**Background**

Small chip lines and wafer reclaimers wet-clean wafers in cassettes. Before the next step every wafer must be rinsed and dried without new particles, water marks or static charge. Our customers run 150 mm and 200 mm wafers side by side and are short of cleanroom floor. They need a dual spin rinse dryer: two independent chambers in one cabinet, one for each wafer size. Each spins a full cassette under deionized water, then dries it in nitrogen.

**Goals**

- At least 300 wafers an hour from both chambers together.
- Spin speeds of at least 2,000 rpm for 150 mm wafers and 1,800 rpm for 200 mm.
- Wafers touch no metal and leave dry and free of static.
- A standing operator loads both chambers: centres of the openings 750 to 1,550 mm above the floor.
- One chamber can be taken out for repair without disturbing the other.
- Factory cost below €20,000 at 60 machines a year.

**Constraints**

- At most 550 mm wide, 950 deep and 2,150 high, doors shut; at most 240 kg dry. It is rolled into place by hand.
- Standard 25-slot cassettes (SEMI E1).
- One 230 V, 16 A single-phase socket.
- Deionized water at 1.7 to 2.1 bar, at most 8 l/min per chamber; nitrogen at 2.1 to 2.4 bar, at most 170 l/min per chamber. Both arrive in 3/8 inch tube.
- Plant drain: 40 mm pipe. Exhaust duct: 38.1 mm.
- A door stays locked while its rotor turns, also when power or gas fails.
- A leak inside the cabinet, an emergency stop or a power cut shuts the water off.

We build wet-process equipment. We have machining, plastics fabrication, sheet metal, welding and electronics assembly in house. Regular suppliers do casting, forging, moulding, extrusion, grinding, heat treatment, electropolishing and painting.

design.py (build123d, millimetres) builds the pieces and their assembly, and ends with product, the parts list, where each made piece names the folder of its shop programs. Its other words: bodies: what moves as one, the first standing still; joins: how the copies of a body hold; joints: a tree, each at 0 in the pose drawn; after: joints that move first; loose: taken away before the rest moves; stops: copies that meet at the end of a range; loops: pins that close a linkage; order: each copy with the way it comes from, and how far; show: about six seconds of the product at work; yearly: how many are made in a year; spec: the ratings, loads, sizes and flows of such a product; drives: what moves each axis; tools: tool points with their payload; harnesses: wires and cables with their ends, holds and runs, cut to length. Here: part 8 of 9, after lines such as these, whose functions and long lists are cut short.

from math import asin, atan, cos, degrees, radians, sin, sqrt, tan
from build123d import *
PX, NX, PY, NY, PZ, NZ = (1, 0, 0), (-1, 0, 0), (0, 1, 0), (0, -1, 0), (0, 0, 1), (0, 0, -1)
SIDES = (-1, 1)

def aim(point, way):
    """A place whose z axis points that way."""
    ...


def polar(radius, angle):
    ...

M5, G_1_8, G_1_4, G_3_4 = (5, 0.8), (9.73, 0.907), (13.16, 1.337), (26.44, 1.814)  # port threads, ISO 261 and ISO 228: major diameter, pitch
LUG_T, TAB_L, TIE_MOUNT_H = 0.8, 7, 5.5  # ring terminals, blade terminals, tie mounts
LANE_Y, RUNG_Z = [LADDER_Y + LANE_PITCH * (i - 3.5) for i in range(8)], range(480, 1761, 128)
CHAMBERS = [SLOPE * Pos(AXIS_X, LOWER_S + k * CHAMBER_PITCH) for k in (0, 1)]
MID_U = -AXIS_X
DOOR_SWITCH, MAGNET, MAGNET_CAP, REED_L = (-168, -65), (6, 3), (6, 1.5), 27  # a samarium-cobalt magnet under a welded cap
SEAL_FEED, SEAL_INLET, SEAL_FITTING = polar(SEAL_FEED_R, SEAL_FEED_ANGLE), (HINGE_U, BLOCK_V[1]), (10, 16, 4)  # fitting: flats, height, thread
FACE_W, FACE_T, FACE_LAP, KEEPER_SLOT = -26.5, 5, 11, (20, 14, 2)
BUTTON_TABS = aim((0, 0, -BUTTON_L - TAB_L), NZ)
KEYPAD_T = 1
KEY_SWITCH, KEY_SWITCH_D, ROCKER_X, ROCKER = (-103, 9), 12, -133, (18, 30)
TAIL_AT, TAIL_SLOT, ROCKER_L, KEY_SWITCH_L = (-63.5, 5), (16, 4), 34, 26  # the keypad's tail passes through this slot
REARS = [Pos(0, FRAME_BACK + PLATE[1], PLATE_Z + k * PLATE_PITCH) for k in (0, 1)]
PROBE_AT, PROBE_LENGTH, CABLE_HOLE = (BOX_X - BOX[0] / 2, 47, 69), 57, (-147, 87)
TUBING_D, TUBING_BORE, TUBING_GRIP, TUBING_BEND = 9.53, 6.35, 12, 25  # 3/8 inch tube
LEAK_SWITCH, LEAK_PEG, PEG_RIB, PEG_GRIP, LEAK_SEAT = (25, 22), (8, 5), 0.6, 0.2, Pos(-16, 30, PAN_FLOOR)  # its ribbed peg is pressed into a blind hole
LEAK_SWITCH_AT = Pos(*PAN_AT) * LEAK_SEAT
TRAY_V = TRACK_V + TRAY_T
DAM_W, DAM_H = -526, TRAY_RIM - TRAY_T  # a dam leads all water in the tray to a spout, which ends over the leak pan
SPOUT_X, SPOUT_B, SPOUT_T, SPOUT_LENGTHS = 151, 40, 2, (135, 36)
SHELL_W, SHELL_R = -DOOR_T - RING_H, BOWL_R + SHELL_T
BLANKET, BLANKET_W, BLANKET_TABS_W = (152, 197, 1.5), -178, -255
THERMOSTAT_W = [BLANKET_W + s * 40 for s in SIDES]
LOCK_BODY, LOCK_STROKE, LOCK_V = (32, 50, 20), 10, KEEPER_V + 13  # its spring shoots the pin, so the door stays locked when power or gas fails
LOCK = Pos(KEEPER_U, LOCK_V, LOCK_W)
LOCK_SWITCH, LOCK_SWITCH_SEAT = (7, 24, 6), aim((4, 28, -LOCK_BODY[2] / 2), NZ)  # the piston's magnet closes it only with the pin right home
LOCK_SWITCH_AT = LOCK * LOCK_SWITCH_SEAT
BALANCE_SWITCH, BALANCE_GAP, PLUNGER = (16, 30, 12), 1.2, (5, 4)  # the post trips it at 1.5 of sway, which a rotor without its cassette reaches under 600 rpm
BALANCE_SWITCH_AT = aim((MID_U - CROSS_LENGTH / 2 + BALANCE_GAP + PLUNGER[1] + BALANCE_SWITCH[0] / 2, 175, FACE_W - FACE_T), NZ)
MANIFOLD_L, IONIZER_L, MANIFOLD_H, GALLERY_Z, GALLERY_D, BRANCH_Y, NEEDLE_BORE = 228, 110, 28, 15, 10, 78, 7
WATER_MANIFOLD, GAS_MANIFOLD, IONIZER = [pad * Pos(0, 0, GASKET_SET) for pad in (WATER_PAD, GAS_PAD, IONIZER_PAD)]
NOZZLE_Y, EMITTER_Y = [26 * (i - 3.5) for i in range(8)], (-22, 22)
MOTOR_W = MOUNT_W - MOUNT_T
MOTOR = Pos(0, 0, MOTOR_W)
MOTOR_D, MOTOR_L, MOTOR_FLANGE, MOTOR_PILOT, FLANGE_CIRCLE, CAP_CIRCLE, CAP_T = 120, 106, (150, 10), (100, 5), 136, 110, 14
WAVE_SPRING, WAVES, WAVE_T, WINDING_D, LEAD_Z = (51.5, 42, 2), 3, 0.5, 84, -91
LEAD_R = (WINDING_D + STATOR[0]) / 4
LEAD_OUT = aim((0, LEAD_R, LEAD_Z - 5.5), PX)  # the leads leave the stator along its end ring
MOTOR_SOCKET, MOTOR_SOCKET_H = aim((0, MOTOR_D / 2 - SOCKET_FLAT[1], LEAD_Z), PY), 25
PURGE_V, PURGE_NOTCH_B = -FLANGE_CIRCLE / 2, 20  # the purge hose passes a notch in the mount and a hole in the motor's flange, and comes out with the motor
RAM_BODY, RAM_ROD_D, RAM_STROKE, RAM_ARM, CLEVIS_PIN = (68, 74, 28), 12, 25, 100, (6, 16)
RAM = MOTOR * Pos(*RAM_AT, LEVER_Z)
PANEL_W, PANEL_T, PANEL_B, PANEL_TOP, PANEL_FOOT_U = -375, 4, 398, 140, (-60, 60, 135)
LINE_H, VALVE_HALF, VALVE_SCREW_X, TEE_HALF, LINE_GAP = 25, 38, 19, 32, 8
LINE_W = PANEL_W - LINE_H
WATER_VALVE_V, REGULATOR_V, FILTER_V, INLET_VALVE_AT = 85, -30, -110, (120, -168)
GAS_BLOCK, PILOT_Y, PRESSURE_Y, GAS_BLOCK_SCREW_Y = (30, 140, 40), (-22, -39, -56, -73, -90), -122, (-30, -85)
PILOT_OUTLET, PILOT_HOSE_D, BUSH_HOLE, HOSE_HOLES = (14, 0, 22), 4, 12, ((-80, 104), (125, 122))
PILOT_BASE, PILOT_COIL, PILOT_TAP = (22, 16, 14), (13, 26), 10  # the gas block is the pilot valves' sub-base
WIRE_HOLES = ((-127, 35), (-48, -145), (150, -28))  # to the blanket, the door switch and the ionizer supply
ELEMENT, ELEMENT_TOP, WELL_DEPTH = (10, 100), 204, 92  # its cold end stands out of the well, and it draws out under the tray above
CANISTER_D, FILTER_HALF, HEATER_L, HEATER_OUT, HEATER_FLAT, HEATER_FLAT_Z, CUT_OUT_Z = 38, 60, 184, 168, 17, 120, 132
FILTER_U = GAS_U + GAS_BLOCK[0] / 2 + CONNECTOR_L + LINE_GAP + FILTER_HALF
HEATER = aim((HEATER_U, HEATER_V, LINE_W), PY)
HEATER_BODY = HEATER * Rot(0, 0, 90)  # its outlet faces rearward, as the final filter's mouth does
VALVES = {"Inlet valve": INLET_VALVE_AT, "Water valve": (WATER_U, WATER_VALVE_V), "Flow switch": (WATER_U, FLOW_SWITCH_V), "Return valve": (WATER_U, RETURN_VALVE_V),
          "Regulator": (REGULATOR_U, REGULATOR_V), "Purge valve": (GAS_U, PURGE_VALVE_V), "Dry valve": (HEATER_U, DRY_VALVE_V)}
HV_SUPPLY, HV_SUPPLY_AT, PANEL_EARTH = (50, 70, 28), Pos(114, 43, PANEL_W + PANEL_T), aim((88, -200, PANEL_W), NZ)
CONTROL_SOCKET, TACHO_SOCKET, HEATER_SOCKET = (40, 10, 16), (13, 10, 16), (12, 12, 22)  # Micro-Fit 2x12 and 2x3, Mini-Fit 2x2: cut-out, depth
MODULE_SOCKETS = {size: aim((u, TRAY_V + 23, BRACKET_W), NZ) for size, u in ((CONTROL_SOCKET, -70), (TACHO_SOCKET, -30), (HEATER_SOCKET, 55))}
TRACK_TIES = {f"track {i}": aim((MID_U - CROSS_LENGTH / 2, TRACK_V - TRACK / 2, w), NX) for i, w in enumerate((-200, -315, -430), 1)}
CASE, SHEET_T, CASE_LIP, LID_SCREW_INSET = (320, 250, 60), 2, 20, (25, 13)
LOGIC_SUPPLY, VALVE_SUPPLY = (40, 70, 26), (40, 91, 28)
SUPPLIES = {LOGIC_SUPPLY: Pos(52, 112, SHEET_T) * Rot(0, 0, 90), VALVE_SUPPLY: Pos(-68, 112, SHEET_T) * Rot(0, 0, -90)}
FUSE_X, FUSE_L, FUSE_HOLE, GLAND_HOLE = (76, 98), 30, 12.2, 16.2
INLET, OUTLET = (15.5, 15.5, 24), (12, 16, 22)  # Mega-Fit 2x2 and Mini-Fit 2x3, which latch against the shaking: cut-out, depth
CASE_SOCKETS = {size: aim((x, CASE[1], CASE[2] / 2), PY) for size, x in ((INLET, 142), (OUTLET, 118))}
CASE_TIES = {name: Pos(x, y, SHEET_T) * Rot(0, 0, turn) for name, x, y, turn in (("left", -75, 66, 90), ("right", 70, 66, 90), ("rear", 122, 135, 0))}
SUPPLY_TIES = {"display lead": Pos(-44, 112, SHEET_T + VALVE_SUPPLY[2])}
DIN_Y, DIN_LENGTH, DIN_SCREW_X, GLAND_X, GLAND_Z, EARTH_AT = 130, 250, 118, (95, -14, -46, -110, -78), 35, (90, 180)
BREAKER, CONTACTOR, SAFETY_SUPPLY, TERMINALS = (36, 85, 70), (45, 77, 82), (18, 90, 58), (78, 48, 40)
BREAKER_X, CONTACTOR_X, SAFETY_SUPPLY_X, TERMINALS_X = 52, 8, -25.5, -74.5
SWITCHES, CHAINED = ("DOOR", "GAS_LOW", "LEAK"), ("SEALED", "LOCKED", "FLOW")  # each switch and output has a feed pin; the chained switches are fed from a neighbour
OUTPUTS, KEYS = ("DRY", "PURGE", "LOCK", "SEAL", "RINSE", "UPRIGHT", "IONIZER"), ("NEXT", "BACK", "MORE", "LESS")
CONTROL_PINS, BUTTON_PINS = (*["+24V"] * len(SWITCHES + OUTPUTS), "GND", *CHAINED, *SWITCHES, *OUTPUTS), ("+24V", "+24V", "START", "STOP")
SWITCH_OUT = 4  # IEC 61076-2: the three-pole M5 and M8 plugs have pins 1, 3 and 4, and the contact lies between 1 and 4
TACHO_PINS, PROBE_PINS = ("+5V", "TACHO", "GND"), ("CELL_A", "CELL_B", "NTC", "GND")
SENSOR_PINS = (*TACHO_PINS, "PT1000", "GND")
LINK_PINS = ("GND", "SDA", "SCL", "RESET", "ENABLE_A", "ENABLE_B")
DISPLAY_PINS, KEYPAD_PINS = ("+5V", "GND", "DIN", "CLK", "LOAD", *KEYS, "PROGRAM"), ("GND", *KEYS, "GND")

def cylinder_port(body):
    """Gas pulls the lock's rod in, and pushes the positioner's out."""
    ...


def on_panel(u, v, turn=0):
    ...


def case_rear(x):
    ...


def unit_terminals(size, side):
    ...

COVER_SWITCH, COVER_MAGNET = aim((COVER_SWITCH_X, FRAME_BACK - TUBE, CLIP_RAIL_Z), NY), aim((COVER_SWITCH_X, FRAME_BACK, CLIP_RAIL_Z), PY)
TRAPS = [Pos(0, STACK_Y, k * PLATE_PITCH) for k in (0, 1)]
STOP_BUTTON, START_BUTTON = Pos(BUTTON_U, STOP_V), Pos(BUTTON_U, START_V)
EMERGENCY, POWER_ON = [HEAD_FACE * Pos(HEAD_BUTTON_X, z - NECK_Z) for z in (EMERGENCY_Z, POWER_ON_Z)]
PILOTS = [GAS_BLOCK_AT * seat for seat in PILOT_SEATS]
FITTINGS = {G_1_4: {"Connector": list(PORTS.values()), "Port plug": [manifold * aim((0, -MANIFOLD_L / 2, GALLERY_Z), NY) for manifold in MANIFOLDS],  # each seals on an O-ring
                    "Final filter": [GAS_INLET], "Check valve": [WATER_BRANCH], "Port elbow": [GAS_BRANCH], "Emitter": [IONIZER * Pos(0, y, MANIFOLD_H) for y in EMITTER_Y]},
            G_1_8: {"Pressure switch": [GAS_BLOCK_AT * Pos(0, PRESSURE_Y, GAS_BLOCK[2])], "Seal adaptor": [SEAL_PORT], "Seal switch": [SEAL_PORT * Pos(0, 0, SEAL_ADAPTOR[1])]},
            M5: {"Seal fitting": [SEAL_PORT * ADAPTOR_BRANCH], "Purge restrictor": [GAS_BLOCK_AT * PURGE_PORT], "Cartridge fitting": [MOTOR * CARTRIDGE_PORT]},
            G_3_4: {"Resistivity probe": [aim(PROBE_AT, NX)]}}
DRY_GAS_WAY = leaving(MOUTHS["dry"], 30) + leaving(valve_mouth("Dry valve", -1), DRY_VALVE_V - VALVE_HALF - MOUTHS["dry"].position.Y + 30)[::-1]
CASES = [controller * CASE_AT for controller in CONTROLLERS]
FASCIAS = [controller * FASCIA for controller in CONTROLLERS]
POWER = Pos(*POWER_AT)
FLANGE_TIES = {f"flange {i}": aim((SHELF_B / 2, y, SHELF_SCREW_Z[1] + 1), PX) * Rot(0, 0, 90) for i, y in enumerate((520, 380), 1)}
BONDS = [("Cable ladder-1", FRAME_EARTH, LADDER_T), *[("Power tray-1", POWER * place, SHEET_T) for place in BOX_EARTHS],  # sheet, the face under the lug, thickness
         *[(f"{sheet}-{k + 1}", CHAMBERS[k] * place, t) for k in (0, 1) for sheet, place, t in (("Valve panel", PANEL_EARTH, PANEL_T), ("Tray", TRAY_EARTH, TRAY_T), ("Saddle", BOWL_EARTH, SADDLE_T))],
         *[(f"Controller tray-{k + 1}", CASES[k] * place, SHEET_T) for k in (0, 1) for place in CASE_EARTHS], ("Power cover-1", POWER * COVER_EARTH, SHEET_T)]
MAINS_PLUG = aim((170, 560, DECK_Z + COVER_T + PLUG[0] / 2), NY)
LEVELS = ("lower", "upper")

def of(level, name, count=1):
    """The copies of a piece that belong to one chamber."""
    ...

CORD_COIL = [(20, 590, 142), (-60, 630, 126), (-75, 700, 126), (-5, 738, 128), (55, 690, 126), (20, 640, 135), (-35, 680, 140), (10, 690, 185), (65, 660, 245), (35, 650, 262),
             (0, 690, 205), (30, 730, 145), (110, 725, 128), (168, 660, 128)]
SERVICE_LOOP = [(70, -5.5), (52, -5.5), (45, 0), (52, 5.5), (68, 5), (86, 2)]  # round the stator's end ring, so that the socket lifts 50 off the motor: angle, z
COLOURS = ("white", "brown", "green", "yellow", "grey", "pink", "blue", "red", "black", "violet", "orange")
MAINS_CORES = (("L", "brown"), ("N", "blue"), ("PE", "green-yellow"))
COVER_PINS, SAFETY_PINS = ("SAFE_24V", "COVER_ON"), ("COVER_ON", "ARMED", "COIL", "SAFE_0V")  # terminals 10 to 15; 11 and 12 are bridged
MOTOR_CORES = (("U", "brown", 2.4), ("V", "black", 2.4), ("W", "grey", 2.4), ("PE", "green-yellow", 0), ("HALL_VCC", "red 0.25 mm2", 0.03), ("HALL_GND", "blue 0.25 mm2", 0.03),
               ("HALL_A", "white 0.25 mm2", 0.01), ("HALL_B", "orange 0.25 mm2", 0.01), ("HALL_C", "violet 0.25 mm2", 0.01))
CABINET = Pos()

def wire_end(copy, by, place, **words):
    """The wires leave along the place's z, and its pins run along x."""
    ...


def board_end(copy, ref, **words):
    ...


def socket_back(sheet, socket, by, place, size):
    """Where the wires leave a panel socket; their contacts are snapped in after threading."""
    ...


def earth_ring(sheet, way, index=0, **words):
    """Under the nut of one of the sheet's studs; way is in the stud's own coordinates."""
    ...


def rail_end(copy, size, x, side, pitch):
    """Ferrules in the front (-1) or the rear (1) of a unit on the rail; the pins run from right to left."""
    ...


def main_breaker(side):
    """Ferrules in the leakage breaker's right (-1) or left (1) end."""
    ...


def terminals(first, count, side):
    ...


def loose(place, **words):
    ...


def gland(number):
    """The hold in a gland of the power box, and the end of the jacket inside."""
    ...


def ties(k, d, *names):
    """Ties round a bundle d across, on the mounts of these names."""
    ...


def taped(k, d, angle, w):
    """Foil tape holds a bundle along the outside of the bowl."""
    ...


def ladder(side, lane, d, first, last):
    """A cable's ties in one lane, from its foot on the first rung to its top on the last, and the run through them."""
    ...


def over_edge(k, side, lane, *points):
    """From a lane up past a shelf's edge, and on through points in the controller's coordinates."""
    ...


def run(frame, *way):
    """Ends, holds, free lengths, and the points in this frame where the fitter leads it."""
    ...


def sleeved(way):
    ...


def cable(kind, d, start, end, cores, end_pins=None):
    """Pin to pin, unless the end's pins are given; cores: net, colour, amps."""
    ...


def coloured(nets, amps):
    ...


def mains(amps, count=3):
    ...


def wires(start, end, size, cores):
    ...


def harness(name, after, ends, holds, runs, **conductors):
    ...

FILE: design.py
def power_wiring():
    """The cord, which is stowed in the base; the links in the power box; the frame's earth; and the loop through cover switch and emergency stop."""
    pole, contact, after = BREAKER[0] / 2, CONTACTOR[0] / 6, "Mains plug-1"
    (cord_gland, cord_jacket), (safety_gland, safety_jacket), (cover_gland, cover_jacket) = gland(1), gland(4), gland(5)
    (rungs, climb), (cover_rungs, cover_climb) = ladder(1, 0, 7, 0, 10), ladder(1, 3, 5, 0, 3)
    return [
        harness("mains cord", after,
                {"plug": wire_end("Mains plug-1", "mould", MAINS_PLUG * aim((0, 0, 0), NZ)), "jacket": cord_jacket, "breaker": main_breaker(-1),
                 "earth": wire_end("Earth stud-1", "ring M6", POWER * aim((*EARTH_AT, SHEET_T), PY), row=list(PZ))},
                {"gland": cord_gland},
                [run(CABINET, "gland", 1240, *CORD_COIL, "plug"), ["gland", 40, "jacket"], sleeved(run(POWER, "jacket", 130, (98, 222, 48), (112, 226, 74), (108, 254, 75), "breaker")), run(POWER, "jacket", 150, (108, 205, 40), (88, 195, 52), (72, 220, 30), (86, 215, 8), "earth")],
                cables=[cable("3x1.5 white mains cable", 9, "plug", "jacket", mains(10))],
                wires=[*wires("jacket", "breaker", "1.5 mm2", mains(10, 2)), ["PE", "jacket.3", "earth.1", "1.5 mm2 green-yellow"]]),
        harness("breaker links", after,
                {"main": main_breaker(1), "control": rail_end("Breaker-1", BREAKER, BREAKER_X, -1, pole),
                 "contactor": rail_end("Contactor-1", CONTACTOR, CONTACTOR_X + 2 * contact, -1, contact)}, ties(0, 7, "over 1", "over 2"),
                [run(POWER, "main", 140, (-46, 248, 75), (-34, 200, 72), "over 1", 41, "over 2", 140, (-18, 62, 66), (12, 48, 46), "contactor"), run(POWER, "contactor", 95, (26, 58, 38), (48, 56, 36), "control")],
                wires=wires("main", "contactor", "1.5 mm2", mains(10, 2)) + wires("contactor", "control", "1.5 mm2", mains(0.2, 2))),
        harness("terminal links", after,
                {"contactor": rail_end("Contactor-1", CONTACTOR, CONTACTOR_X + 2 * contact, 1, contact), "row": terminals(1, 3, 1), "earth": earth_ring("Power tray-1", NX)}, {},
                [run(POWER, "row", 148, (-44, 192, 38), (6, 204, 50), "contactor"), run(POWER, "row", 95, (-42, 205, 12), "earth")],
                wires=[*wires("contactor", "row", "1.5 mm2", mains(10, 2)), ["PE", "earth.1", "row.3", "1.5 mm2 green-yellow"]]),
        harness("safety supply feed", after,
                {"breaker": rail_end("Breaker-1", BREAKER, BREAKER_X, 1, pole), "supply": rail_end("Safety supply-1", SAFETY_SUPPLY, SAFETY_SUPPLY_X, 1, pole / 2)}, {},
                [run(POWER, "breaker", 120, (42, 203, 28), (-17, 200, 26), "supply")], wires=wires("breaker", "supply", "0.75 mm2", mains(0.2, 2))),
        harness("coil links", after,
                {"row": terminals(10, 6, -1), "supply": rail_end("Safety supply-1", SAFETY_SUPPLY, SAFETY_SUPPLY_X, -1, pole / 2),
                 "contactor": rail_end("Contactor-1", CONTACTOR, CONTACTOR_X - contact, -1, contact)}, ties(0, 7, "coil"),
                [run(POWER, "row", 80, (-94, 66, 16), "coil", 65, (-34, 54, 20), "supply"), run(POWER, "coil", 105, (-12, 46, 30), "contactor")],
                wires=[[net, f"row.{(COVER_PINS + SAFETY_PINS).index(net) + 1}", to, "0.75 mm2 blue", 0.3]  # the contactor's 13, 14, A1 and A2
                       for net, to in (("SAFE_24V", "supply.1"), ("SAFE_0V", "supply.2"), ("ARMED", "contactor.1"), ("COIL", "contactor.2"), ("COIL", "contactor.3"), ("SAFE_0V", "contactor.4"))]),
        harness("frame earth", after, {"box": earth_ring("Power tray-1", NY, 1), "frame": earth_ring("Cable ladder-1", NY)}, {},
                [run(CABINET, "box", 288, (-182, 515, 285), (-210, 620, 390), "frame")], wires=[["PE", "box.1", "frame.1", "2.5 mm2 green-yellow"]]),
        harness("cover earth", after, {"box": earth_ring("Power tray-1", NY, 2), "cover": earth_ring("Power cover-1", PY, after=f"Bonding nut-{len(BONDS)}")}, {},
                [run(POWER, "box", 148, (85, 290, 132), (85, 268, 140), "cover")], wires=[["PE", "box.1", "cover.1", "1.5 mm2 flex green-yellow"]]),
        harness("cover switch cable", "Cover switch-1",
                {"row": terminals(10, 2, 1), "jacket": cover_jacket, "switch": wire_end("Cover switch-1", "M8 3", COVER_SWITCH * Pos(0, 0, REED_L))}, {"gland": cover_gland, **cover_rungs},
                [run(CABINET, "row", 105, "jacket", 40, "gland", 605, (-138, 575, 180), (-95, 612, 250), (150, 618, 345), (213, LANE_Y[3], 420), "foot"), cover_climb,
                 run(CABINET, "top", 148, (205, 622, 935), (184, 630, 978), "switch")],
                cables=[cable("2x0.5 cable", 5, "jacket", "switch", coloured(COVER_PINS, 0.3), (1, SWITCH_OUT))], wires=wires("row", "jacket", "0.5 mm2", coloured(COVER_PINS, 0.3))),
        harness("safety cable", "@upper service plate",
                {"row": terminals(12, 4, 1), "jacket": safety_jacket, "fork": loose(FLANGE_TIES["flange 2"] * aim((0, 40, 9), PY), by="strip"),
                 "stop": wire_end("Emergency stop-1", "spade 2.8", EMERGENCY * BUTTON_TABS, pitch=7, after="@control panel"),
                 "on": wire_end("Power button-1", "spade 2.8", POWER_ON * BUTTON_TABS, pitch=7, after="@control panel")},
                {"gland": safety_gland, **rungs, **ties(1, 7, *FLANGE_TIES)},
                [run(CABINET, "row", 105, "jacket", 40, "gland", 590, (-164, 552, 190), (-110, 548, 272), (140, 565, 365), (212, 580, 425), "foot"), climb,
                 run(CABINET, "top", 94, (214, 568, 1797), "flange 1", 140, "flange 2", 40, "fork", 140, (212, 312, 1840), (185, 295, 1878), "stop"),
                 run(CABINET, "fork", 135, (212, 312, 1775), (185, 295, 1741), "on")],
                cables=[cable("4x0.5 cable", 7, "jacket", "fork", coloured(SAFETY_PINS, 0.3))],
                wires=[*wires("row", "jacket", "0.5 mm2", coloured(SAFETY_PINS, 0.3)),
                       *[[net, start, end, f"0.5 mm2 {COLOURS[SAFETY_PINS.index(net)]}", 0.3] for net, start, end in (
                           ("COVER_ON", "fork.1", "stop.1"), ("ARMED", "fork.2", "on.1"), ("ARMED", "on.1", "stop.2"), ("COIL", "fork.3", "on.2"), ("SAFE_0V", "fork.4", "on.3"))]])]


def controller_wiring(k):
    level, case, fascia, after = LEVELS[k], CASES[k], FASCIAS[k], f"Rocker breaker-{k + 1}"
    tray, logic, relays, display = (f"{name}-{k + 1}" for name in ("Controller tray", "Logic board", "Relay board", "Display board"))

    def supply(name, size, side):
        return wire_end(f"{name} supply-{k + 1}", "ferrule", case * SUPPLIES[size] * unit_terminals(size, side), pitch=10)

    ends = {"inlet": socket_back(tray, f"Mains inlet-{k + 1}", "Mega-Fit 2x2", case * CASE_SOCKETS[INLET], INLET),
            "outlet": socket_back(tray, f"Load socket-{k + 1}", "Mini-Fit 2x3", case * CASE_SOCKETS[OUTLET], OUTLET),
            **{name: loose(case * aim((x, 66, 12), NX), by="splice") for name, x in (("live", 25), ("neutral", -25))},
            "earth in": earth_ring(tray, PY), "earth out": earth_ring(tray, PY, 1), "logic": supply("Logic", LOGIC_SUPPLY, -1), "valves": supply("Valve", VALVE_SUPPLY, -1),
            **{name: wire_end(after, "spade 4.8", fascia * aim((ROCKER_X, 7 * s, -ROCKER_L - TAB_L), NZ), pitch=10) for name, s in zip(("line", "load"), SIDES)},
            **{f"fuse {i}": wire_end(copy, "spade 4.8", case * case_rear(x) * aim((0, 0, -FUSE_L - TAB_L), NZ), pitch=7) for i, (copy, x) in enumerate(zip(of(k, "Fuse holder", 2), FUSE_X), 1)}}
    live = (("load.1", "live.1", 5.3), ("live.1", "valves.1", 0.3), ("live.1", "logic.1", 0.2), ("live.1", "fuse 1.1", 2), ("live.1", "fuse 2.1", 3), ("fuse 1.2", "outlet.1", 2), ("fuse 2.2", "outlet.4", 3))
    neutral = (("load.2", "neutral.1", 5.3), ("neutral.1", "valves.2", 0.3), ("neutral.1", "logic.2", 0.2), ("neutral.1", "outlet.2", 2), ("neutral.1", "outlet.5", 3))
    earth = (("earth out.1", "outlet.3", 0), ("earth out.1", "outlet.6", 0))
    return [
        harness(f"{level} controller mains", after, ends, {**ties(k, 9, *CASE_TIES), "fan": loose(case * aim((110, 168, 24), PY))},
                [run(case, "inlet", 100, (135, 175, 22), "rear", 110, (115, 80, 11), "right", 45, "live", 50, "neutral", 50, "left", 75, (-122, 68, 18), "line"), run(case, "left", 80, (-120, 70, 32), "load"),
                 run(case, "left", 110, (-125, 80, 10), (-140, 102, 10), "valves"), run(case, "rear", 57, (115, 114, 14), "logic"), run(case, "inlet", 65, (147, 190, 15), "earth in"),
                 run(case, "rear", 40, "fan", 65, "outlet"), run(case, "fan", 52, (88, 183, 28), "fuse 1"), run(case, "fan", 38, "fuse 2"), run(case, "outlet", 75, (105, 195, 10), "earth out")],
                wires=[*wires("inlet", "line", "1.5 mm2", mains(5.3, 2)), ["PE", "inlet.3", "earth in.1", "1.5 mm2 green-yellow"],
                       *[[net, start, end, f"1 mm2 {colour}", amps] for (net, colour), links in zip(MAINS_CORES, (live, neutral, earth)) for start, end, amps in links]]),
        harness(f"{level} 24 volt lead", after, {"supply": supply("Valve", VALVE_SUPPLY, 1), "board": board_end(relays, "J1", keyed="red housing")}, {},
                [run(case, "supply", 125, (-7, 120, 14), (-16, 145, 34), (-55, 163, 42), "board")], wires=wires("supply", "board", "AWG22", [("+24V_IN", "red", 1), ("GND", "black", 1)])),
        harness(f"{level} 5 volt lead", after, {"supply": supply("Logic", LOGIC_SUPPLY, 1), "board": board_end(logic, "J1", keyed="white housing")}, {},
                [run(case, "supply", 90, (2, 120, 14), (4, 140, 36), (7, 158, 41), "board")], wires=wires("supply", "board", "AWG22", [("+5V_IN", "orange", 0.6), ("GND", "black", 0.6)])),
        harness(f"{level} board link", after, {"logic": board_end(logic, "J2"), "relays": board_end(relays, "J4")}, {},
                [run(case, "logic", 60, (-47, 188, 44), "relays")], wires=wires("logic", "relays", "AWG26", coloured(LINK_PINS, 0.02))),
        harness(f"{level} display lead", after, {"logic": board_end(logic, "J3"), "display": board_end(display, "J1")}, ties(k, 6, *SUPPLY_TIES),
                [{"via": run(case, "logic", 80, (-22, 152, 46), "display lead", 95, (-43, 55, 29), "display"), "cover": "braid"}],
                wires=wires("logic", "display", "AWG26", coloured(DISPLAY_PINS, 0.4))),
        harness(f"{level} key switch lead", after,
                {"switch": wire_end(f"Key switch-{k + 1}", "solder", fascia * aim((*KEY_SWITCH, KEYPAD_T - KEY_SWITCH_L - TAB_L), NZ), pitch=5), "display": board_end(display, "J3")}, {},
                [run(case, "switch", 55, (-100, 42, 37), (-87, 40, 28), "display")], wires=wires("switch", "display", "AWG26", coloured(("PROGRAM", "GND"), 0.01))),
        harness(f"{level} keypad tail", after, {"keypad": wire_end(f"Keypad-{k + 1}", "lead", fascia * aim((*TAIL_AT, 0), NZ)), "display": board_end(display, "J2")}, {},
                [run(fascia * Pos(*TAIL_AT), "keypad", 75, (0, 0, -27), (0, -10, -39), "display")], cables=[{"kind": "FFC 6-way 1.0 pitch", "from": "keypad", "to": "display"}])]


def module_wiring(k):
    """All of it slides out with the chamber, and ends in the sockets on its tray and its motor, and in the leak switch's plug."""
    level, frame, after = LEVELS[k], CHAMBERS[k], f"Seal fitting-{k + 1}"

    def end(name, by, place, **words):
        return wire_end(f"{name}-{k + 1}", by, frame * place, **words)

    def socket(name, by, size):
        return socket_back(f"Socket bracket-{k + 1}", f"{name} socket-{k + 1}", by, frame * MODULE_SOCKETS[size], size)

    def coil(name, r, z):
        return end(name, "lead", on_panel(*VALVES[name]) * aim((0, -r, z), NY))

    units = {"DOOR": end("Door switch", "M8 3", aim((*DOOR_SWITCH, FACE_W - FACE_T - REED_L), NZ), fitted_in_place=True),
             "LOCKED": end("Lock switch", "M5 3", LOCK_SWITCH_AT * Pos(0, 0, LOCK_SWITCH[2]), fitted_in_place=True),
             "shut": loose(frame * aim((-141, -110, -103), (-1, 2, 0)), by="splice"),
             "BALANCE": end("Balance switch", "M8 3", BALANCE_SWITCH_AT * Pos(0, 0, BALANCE_SWITCH[2]), fitted_in_place=True),
             "LEAK": wire_end(f"Leak switch-{k + 1}", "M8 3", TRAPS[k] * LEAK_SWITCH_AT * Pos(0, 0, LEAK_SWITCH[1]), exit=list(NY), after=f"@{level} module", fitted_in_place=True),
             "dry pan": loose(frame * aim((78, -132, PANEL_W - 8), PY), by="splice"),
             "FLOW": coil("Flow switch", 7, 50), "DRY": coil("Dry valve", 14, 55), "PURGE": coil("Purge valve", 14, 55),
             "IONIZER": end("Ionizer supply", "ferrule", HV_SUPPLY_AT * unit_terminals(HV_SUPPLY, -1), pitch=10),
             **{net: end(name, "spade 4.8", FITTINGS[G_1_8][name][0] * Pos(0, 0, 28 + TAB_L), pitch=8) for net, name in (("GAS_LOW", "Pressure switch"), ("SEALED", "Seal switch"))},
             **{net: wire_end(copy, "lead", frame * pilot * aim((-PILOT_COIL[0] / 2, 0, 22), NX)) for net, copy, pilot in zip((*OUTPUTS[2:6], "INLET"), of(k, "Pilot valve", len(PILOTS)), PILOTS)}}
    left, low, right = [[(u, v, PANEL_W - 5), (u, v, PANEL_W + 11)] for u, v in WIRE_HOLES]
    control = harness(
        f"{level} control loom", after, {"socket": socket("Control", "Micro-Fit 2x12", CONTROL_SOCKET), **units},
        {**ties(k, 8, "switches", "pilots"), **ties(k, 4, "purge", "filter left", "filter right", "flow"), **ties(k, 3, "door 1", "door 2", "door 3", "saddle", "lock", "leak 1", "leak 2"),
         **{f"seal {i}": taped(k, 3, angle, w) for i, (angle, w) in enumerate(((5, -290), (25, -185)), 1)},
         "cylinder": loose(frame * LOCK * aim((-12, 38, -LOCK_BODY[2] / 2 - 1.5), PY), by="tape", on=f"Lock cylinder-{k + 1}"),
         "spout": {"tie": f"{level.title()} tray spout-1", **loose(frame * Pos(MID_U + SPOUT_X - SPOUT_B / 2 + 1, TRAY_V + DAM_H + 1.5, DAM_W - SPOUT_LENGTHS[k] + (70, 6)[k]))},
         "gas tube": {"tie": f"Dry gas tube-{k + 1}", **loose(frame * aim((DRY_GAS_WAY[1] + DRY_GAS_WAY[2]) / 2 - Vector(0, 0, TUBING_D / 2 + 1.5), PX))}},
        [run(frame, *way) for way in (
            ("socket", 115, (-69, -228, -425), (-66, -205, -391), "switches", 92, "pilots", 34, "purge", 140, (-75, -10, -390), (-80, 18, -420), (-97, 36, -430), "PURGE"),
            ("purge", 95, (-74, -24, -400), (-76, -22, -430), "LOCK"), ("purge", 85, (-72, -38, -400), (-76, -38, -430), "SEAL"),
            ("purge", 85, (-72, -42, -402), (-76, -54, -430), "RINSE"), ("pilots", 95, (-72, -100, -404), (-76, -78, -430), "UPRIGHT"),
            ("pilots", 125, (-70, -108, -400), (-74, -94, -430), "INLET"), ("switches", 150, (-70, -155, -410), (-76, -135, -465), (-93, -123, -478), "GAS_LOW"),
            ("socket", 110, (-72, -226, -428), (-100, -196, -410), "gas tube", 122, (-155, -178, -416), (-158, -138, -430), "DRY"),
            ("pilots", 55, (-64, -72, -385), "filter left", 85, "filter right", 120, (125, -82, -383), "flow", 90, (150, -42, -400), (170, -30, -423), "FLOW"),
            ("flow", 115, (148, -38, -389), *right, (140, -26, -355), (119, -16, -361), "IONIZER"),
            ("flow", 148, (148, -38, -389), *right, (160, -12, -330), "seal 1", 130, "seal 2", 145, (152, 110, -160), (164, 156, -135), "SEALED"),
            ("switches", 147, (-55, -156, -391), *low, (-62, -156, -356), "door 3", 143, (-158, -238, -350), "door 2", 132, "door 1", 145, (-155, -225, -125), (-134, -180, -102), "saddle",
             32, "shut", 90, (-152, -92, -112), (-166, -72, -120), "DOOR"),
            ("shut", 148, (-163, -92, -92), (-181, -72, -68), (-177, -38, -43), "lock", 149, (-176, 26, -50), (-171, 66, -90), (-163, 96, -97), "LOCKED"),
            ("lock", 135, (-178, 28, -52), (-180, 70, -66), "cylinder", 140, (-177, 140, -75), (-177, 150, -108), (-177, 172, -108), "BALANCE"),
            ("filter right", 75, (72, -92, -383), "dry pan", 38, "leak 1", 140, (82, -205, -400), (100, -240, -435), "leak 2", (135, 100)[k], (130, -232, -520), "spout", (140, 75)[k], "LEAK"))],
        wires=[*[["+24V", f"socket.{pin}", f"{net}.1", "AWG24 red", 0.25] for pin, net in enumerate(SWITCHES + OUTPUTS, 1)],
               *[[net, f"socket.{CONTROL_PINS.index(net) + 1}", {"DOOR": "shut.1", "LEAK": "dry pan.1"}.get(net, f"{net}.2"), f"AWG24 {colour}", amps]
                 for net, colour, amps in coloured((*SWITCHES, *OUTPUTS, "SEALED", "FLOW"), 0.25)],
               ["+24V", "GAS_LOW.1", "FLOW.1", "AWG24 red", 0.01], ["+24V", "IONIZER.1", "SEALED.1", "AWG24 red", 0.01], ["DOOR", "shut.1", f"DOOR.{SWITCH_OUT}", "AWG24 white", 0.02],
               *[["LEAK", "dry pan.1", to, "AWG24 green", 0.05] for to in (f"LEAK.{SWITCH_OUT}", "INLET.1")], ["GND", f"socket.{CONTROL_PINS.index('GND') + 1}", "INLET.2", "AWG24 black", 0.05],
               ["DOOR", "shut.1", "BALANCE.1", "AWG26 white", 0.02], ["STEADY", f"BALANCE.{SWITCH_OUT}", "LOCKED.1", "AWG26 grey", 0.02],
               ["LOCKED", f"socket.{CONTROL_PINS.index('LOCKED') + 1}", f"LOCKED.{SWITCH_OUT}", "AWG26 brown", 0.02]])

    ends = {"socket": socket("Heater", "Mini-Fit 2x2", HEATER_SOCKET), "sensors": socket("Tacho", "Micro-Fit 2x3", TACHO_SOCKET), "tacho": board_end(f"Tacho board-{k + 1}", "J1"),
            "earth": earth_ring(f"Valve panel-{k + 1}", (-1, 1, 0)), "neutral": loose(frame * aim((WIRE_HOLES[0][0], 4, PANEL_W - 11), PY), by="splice"),
            "element": end("Heater cartridge", "lead", HEATER * Pos(0, -2, ELEMENT_TOP)), "pt1000": end("Heater cartridge", "lead", HEATER * Pos(0, 2.5, ELEMENT_TOP)),
            "cut-out": end("Heater cut-out", "flag", HEATER_BODY * aim((HEATER_FLAT + 14, 0, CUT_OUT_Z - 3), NZ) * Rot(0, 0, 90), pitch=8),
            **{name: wire_end(copy, "flag", frame * aim((-SHELL_R - BLANKET[2] - 14, 3, w), PY) * Rot(0, 0, 90), pitch=8)
               for name, copy, w in zip(("mat", "control", "limit"), (f"Heater blanket-{k + 1}", *of(k, "Blanket thermostat", 2)), (BLANKET_TABS_W, *THERMOSTAT_W))}}
    heaters = harness(
        f"{level} heater loom", after, ends, {**ties(k, 7, "tray", "floor", "dry valve", "heater", "cartridge", "ear", "blanket"), **ties(k, 4, "tacho lead"), "shell": taped(k, 5, 148, -225)},
        [sleeved(run(frame, *way)) for way in (
            ("socket", 80, (42, -238, -426), "tray", 110, (-45, -236, -398), "floor", 105, (-122, -210, -384), "dry valve", 130, "heater", 26, "neutral", 98, (-126, 45, -385), "cartridge",
             81, "ear", 100, (-129, 210, -385), (-146, 228, -395), "element"),
            ("ear", 140, (-122, 220, -388), (-141, 244, -400), "pt1000"), ("neutral", 140, (-127, 40, -402), (-148, 72, -430), "cut-out"), ("socket", 100, (58, -230, -415), "earth"),
            ("neutral", 125, (-127, 26, -389), *left, (-116, 35, -335), "blanket", 108, (-168, 27, -308), (-173, 26, -272), "mat"),
            ("blanket", 150, (-171, 33, -305), (-173, 36, -238), "control"), ("blanket", 145, (-166, 48, -305), (-146, 78, -272), "shell", 148, (-146, 78, -170), (-170, 36, -140), "limit"),
            ("floor", 120, (-50, -238, -400), (-32, -234, -435), "sensors", 148, (-34, -222, -440), (-36, -188, -440), (-32, -146, -466), "tacho lead", 85, (-26, -80, -475), (-20, -73, -494), "tacho"))],
        wires=[*[[net, start, stop, f"0.75 mm2 PTFE {colour}", amps] for net, start, stop, colour, amps in (
            ("GAS_L", "socket.1", "cut-out.1", "brown", 1.7), ("GAS_SAFE", "cut-out.2", "element.1", "brown", 1.7), ("N", "element.2", "neutral.1", "blue", 1.7),
            ("BOWL_L", "socket.2", "control.1", "black", 1.3), ("BOWL_ON", "control.2", "limit.1", "black", 1.3), ("BOWL_SAFE", "limit.2", "mat.1", "black", 1.3),
            ("N", "mat.2", "neutral.1", "blue", 1.3), ("N", "neutral.1", "socket.3", "blue", 3), ("PE", "socket.4", "earth.1", "green-yellow", 0))],
            *wires("sensors", "tacho", "AWG26", coloured(TACHO_PINS, 0.02))],
        cables=[{"kind": "2x0.14 screened PTFE cable", "d": 2.6, "from": "sensors", "to": "pt1000", "cores": [["PT1000", "4", "1", "white", 0.01], ["GND", "5", "2", "red", 0.01]]}])

    needles = {f"needle {i}": wire_end(copy, "lead", frame * IONIZER * aim((6, y, MANIFOLD_H + 12), PX)) for i, (copy, y) in enumerate(zip(of(k, "Emitter", 2), EMITTER_Y), 1)}
    return [
        control, heaters, *pilot_hoses(k),
        harness(f"{level} emitter leads", after, {"supply": end("Ionizer supply", "spring", HV_SUPPLY_AT * unit_terminals(HV_SUPPLY, 1)), **needles},
                {**ties(k, 6, "needles"), "bowl": taped(k, 6, 74, -275), "pad": taped(k, 3, 74, -232)},
                [run(frame, "supply", 51, "needles", 135, (82, 152, -356), (50, 158, -325), "bowl", 44, "pad", 135, (50, 190, -172), "needle 1"), run(frame, "bowl", 125, (42, 195, -218), "needle 2")],
                cables=[{"kind": "10 kV silicone coax", "d": 3, "from": "supply", "to": needle} for needle in needles]),
        harness(f"{level} bowl earth", after, {"tray": earth_ring(f"Tray-{k + 1}", NY), "bowl": earth_ring(f"Saddle-{k + 1}", (1, 1, 0))}, {},
                [run(frame, "tray", 125, (173, -243, -125), (158, -210, -102), "bowl")], wires=[["PE", "tray.1", "bowl.1", "2.5 mm2 flex green-yellow"]]),
        harness(f"{level} stator leads", f"Motor stator-{k + 1}",
                {"stator": end("Motor stator", "lead", MOTOR * LEAD_OUT, pitch=0.4), "socket": end("Motor socket", "solder", MOTOR * MOTOR_SOCKET * aim((0, 0, 0), NZ), pitch=1)}, {},
                [{"via": run(frame * MOTOR, "stator", 83, *[(*polar(LEAD_R, angle), LEAD_Z + z) for angle, z in SERVICE_LOOP], "socket"), "dressed": True}], wires=wires("stator", "socket", "0.5 mm2 PTFE", MOTOR_CORES))]

def pilot_hoses(k):
    """One hose from each pilot valve: four are tied together on the positioner plate, and two of these pass the valve panel's grommets. A sixth purges the shaft seal."""
    frame, after, pilots = CHAMBERS[k], f"Seal fitting-{k + 1}", of(k, "Pilot valve", len(PILOTS))
    push_in = {name: place * Pos(0, 0, SEAL_FITTING[1]) for name, (place,) in FITTINGS[M5].items()}
    heads = {name: on_panel(*VALVES[name]) * Pos(0, 0, LINE_H + 52) for name in ("Water valve", "Inlet valve")}

    def fitting(unit, port):
        return wire_end(f"{unit}-{k + 1}", "fitting", frame * port)

    def hose(start, end):
        return {"kind": "PU hose 4x2.5", "d": PILOT_HOSE_D, "from": start, "to": end}

    outlets = [wire_end(copy, "fitting", frame * pilot * Pos(*PILOT_OUTLET)) for copy, pilot in zip(pilots, PILOTS)]
    ports = {"Lock cylinder": LOCK * cylinder_port(LOCK_BODY), "Seal fitting": push_in["Seal fitting"],
             "Water valve": heads["Water valve"], "Positioner cylinder": RAM * cylinder_port(RAM_BODY)}
    ends = {unit: fitting(unit, port) for unit, port in ports.items()}
    ways = [("riser", 122, (-104, 66, -468), (-86, 92, -451), "hoses"), ("riser", 112, (-96, 72, -474), "ram", 140, (-12, 120, -503), (12, 139, -535), "Positioner cylinder"),
            ("riser", 148, (-104, 72, -466), (-84, 100, -420), "left", 110, (-96, 104, -338), (-118, 103, -312), "left 1", 131, "left 2", 110, (-155, 100, -110), "Lock cylinder"),
            ("hoses", 118, (15, 104, -450), "crossing", 110, (114, 119, -430), "right", 100, "right 1", 131, "right 2", 148, (135, 100, -105), (160, 100, -60), "Seal fitting"),
            ("crossing", 140, (115, 104, -462), (155, 90, -485), "Water valve")]
    for i, (outlet, y, length) in enumerate(zip(outlets, PILOT_Y, (80, 102, 127, 148)), 1):
        ends[f"valve {i}"] = outlet
        ways.append((f"valve {i}", length, (-112, y + 12, -464 - 4 * i), "riser"))
    grommets = {side: loose(frame * Pos(*p, PANEL_W + PANEL_T / 2), by=copy) for side, p, copy in zip(("left", "right"), HOSE_HOLES, of(k, "Hose grommet", 2))}
    tapes = {f"{side} {i}": taped(k, PILOT_HOSE_D, angle, w) for side, angle in (("left", 140), ("right", 43)) for i, w in enumerate((-280, -150), 1)}
    holds = {**ties(k, 10, "riser"), **ties(k, 7, "hoses", "crossing"), **ties(k, PILOT_HOSE_D, "ram"), **tapes, **grommets}
    tube = {"tie": f"Filter tube-{k + 1}", **loose(frame * aim((FILTER_U + FILTER_HALF + 20, FILTER_V, LINE_W - (TUBING_D + PILOT_HOSE_D) / 2), PX))}
    return [
        harness(f"{LEVELS[k]} pilot hoses", after, ends, holds, [run(frame, *way) for way in ways], cables=[hose(f"valve {i}", unit) for i, unit in enumerate(ports, 1)]),
        harness(f"{LEVELS[k]} inlet pilot hose", after, {"pilot": outlets[-1], "valve": fitting("Inlet valve", heads["Inlet valve"])}, {**ties(k, PILOT_HOSE_D, "inlet"), "tube": tube},
                [run(frame, "pilot", 135, (-108, -98, -466), (-80, -112, -462), "inlet", 128, (30, -112, -430), "tube", 145, (110, -122, -428), (108, -135, -474), (117, -160, -482), "valve")],
                cables=[hose("pilot", "valve")]),
        harness(f"{LEVELS[k]} seal purge hose", f"Cartridge fitting-{k + 1}",
                {"seal": fitting("Cartridge fitting", push_in["Cartridge fitting"]), "block": {**fitting("Purge restrictor", push_in["Purge restrictor"]), "after": after}},
                {"motor": loose(frame * Pos(0, -(MOTOR_D + PILOT_HOSE_D) / 2, PANEL_W), by="tape", on=f"Motor housing-{k + 1}")},
                [run(frame, "seal", 74, (0, PURGE_V, MOTOR_W + 3), (0, PURGE_V, MOTOR_W - 13), "motor", 90, (-22, -70, -400), "block")], cables=[hose("block", "seal")])]


def signal_cables(k):
    """Up the left ladder to the controller's boards, away from the mains."""
    level, frame, logic, relays = LEVELS[k], CHAMBERS[k], f"Logic board-{k + 1}", f"Relay board-{k + 1}"

    def plug(name, by, size):
        return {"start": wire_end(f"{name} socket-{k + 1}", by, frame * MODULE_SOCKETS[size] * Pos(0, 0, 2))}

    def rising(name, ends, board, kind, d, cores, lane, first, below, length, above, holds=(), branches=(), **words):
        rungs, climb = ladder(-1, lane, d, first, 9 + k)
        return harness(f"{level} {name}", "@upper service plate", {**ends, "board": board}, {**rungs, **ties(k, d, *holds)},
                       [run(CABINET, "start", *below, "foot"), climb, run(CABINET, "top", length, *over_edge(k, -1, lane, *above), "board"), *branches],
                       cables=[cable(kind, d, "start", "board", cores)], **words)

    buttons = {name: wire_end(f"{name.title()} button-{k + 1}", "spade 2.8", frame * place * BUTTON_TABS, pitch=7, after=f"@{level} front") for name, place in (("START", START_BUTTON), ("STOP", STOP_BUTTON))}
    inward = run(REARS[k] * Pos(CABLE_HOLE[0], 0, CABLE_HOLE[1]), (0, 20, -8), (0, -14, -4))
    return [
        rising("control cable", plug("Control", "Micro-Fit 2x12", CONTROL_SOCKET), board_end(relays, "J2"), "24x0.25 cable", 9.9, coloured(CONTROL_PINS, 0.25), 2 + 2 * k, 1 + 5 * k,
               [(250, (-95, 535, 523), (-150, 575, 526), (-205, 605, 555)), (280, (-100, 630, 1083), (-170, 640, 1120), (-212, 640, 1190))][k], (275, 300)[k], [(-152, 385 + 25 * k, 42), (-102, 320, 30)]),
        rising("sensor cable", plug("Tacho", "Micro-Fit 2x3", TACHO_SOCKET), board_end(logic, "J4"), "5x0.25 screened cable", 5.7, coloured(SENSOR_PINS, 0.02), 3 + 2 * k, 1 + 5 * k,
               [(300, (-58, 545, 521), (-150, 600, 524), (-208, 622, 555)), (325, (-58, 635, 1083), (-115, 656, 1095), (-185, 656, 1135), (-215, 655, 1195))][k],
               (335, 355)[k], [(-150, 408 + 27 * k, 40), (-88, 368, 30), (-32, 305, 21)]),
        rising("probe lead", {"start": wire_end(f"Resistivity probe-{k + 1}", "lead", REARS[k] * aim(PROBE_AT, NX) * Pos(0, 0, PROBE_LENGTH))}, board_end(logic, "J5", fitted_in_place=True),
               "4x0.25 screened cable", 6, coloured(PROBE_PINS, 0.01), 6 + k, 1 + 5 * k,
               [(415, *inward, (-162, 700, 520), (-207, 675, 558)), (312, *inward, (-163, 698, 1100), (-210, 686, 1180))][k], (142, 147)[k],
               [(-152, 462 + 12 * k, 40), "probe 1", 109, "probe 2", 125, (0, 314, 14)], ["probe 1", "probe 2"]),
        rising("button cable", {"start": loose(frame * aim((-198, -240, -140), (0, 1, 1)), by="strip"), **buttons}, board_end(relays, "J3"), "4x0.25 cable", 4.8, coloured(BUTTON_PINS, 0.01), 1 - k, 1 + 4 * k,
               (73, "track 1", 115, "track 2", 115, "track 3", *[(255, (-213, 520, 495), (-216, 585, 540)), (115, (-213, 562, 1053), (-216, 579, 1085))][k]), (150, 140)[k],
               [(-168, 364 - 10 * k, 22), "buttons", 74], [*TRACK_TIES, "buttons"], [run(frame, "start", 95, (-172, -216, -95), "START"), run(frame, "start", 130, (-185, -195, -112), (-168, -166, -88), "STOP")],
               wires=[[net, f"start.{pin}", to, f"0.25 mm2 {colour}", amps] for pin, ((net, colour, amps), to) in enumerate(zip(coloured(BUTTON_PINS, 0.01), ("START.1", "STOP.1", "START.2", "STOP.2")), 1)])]
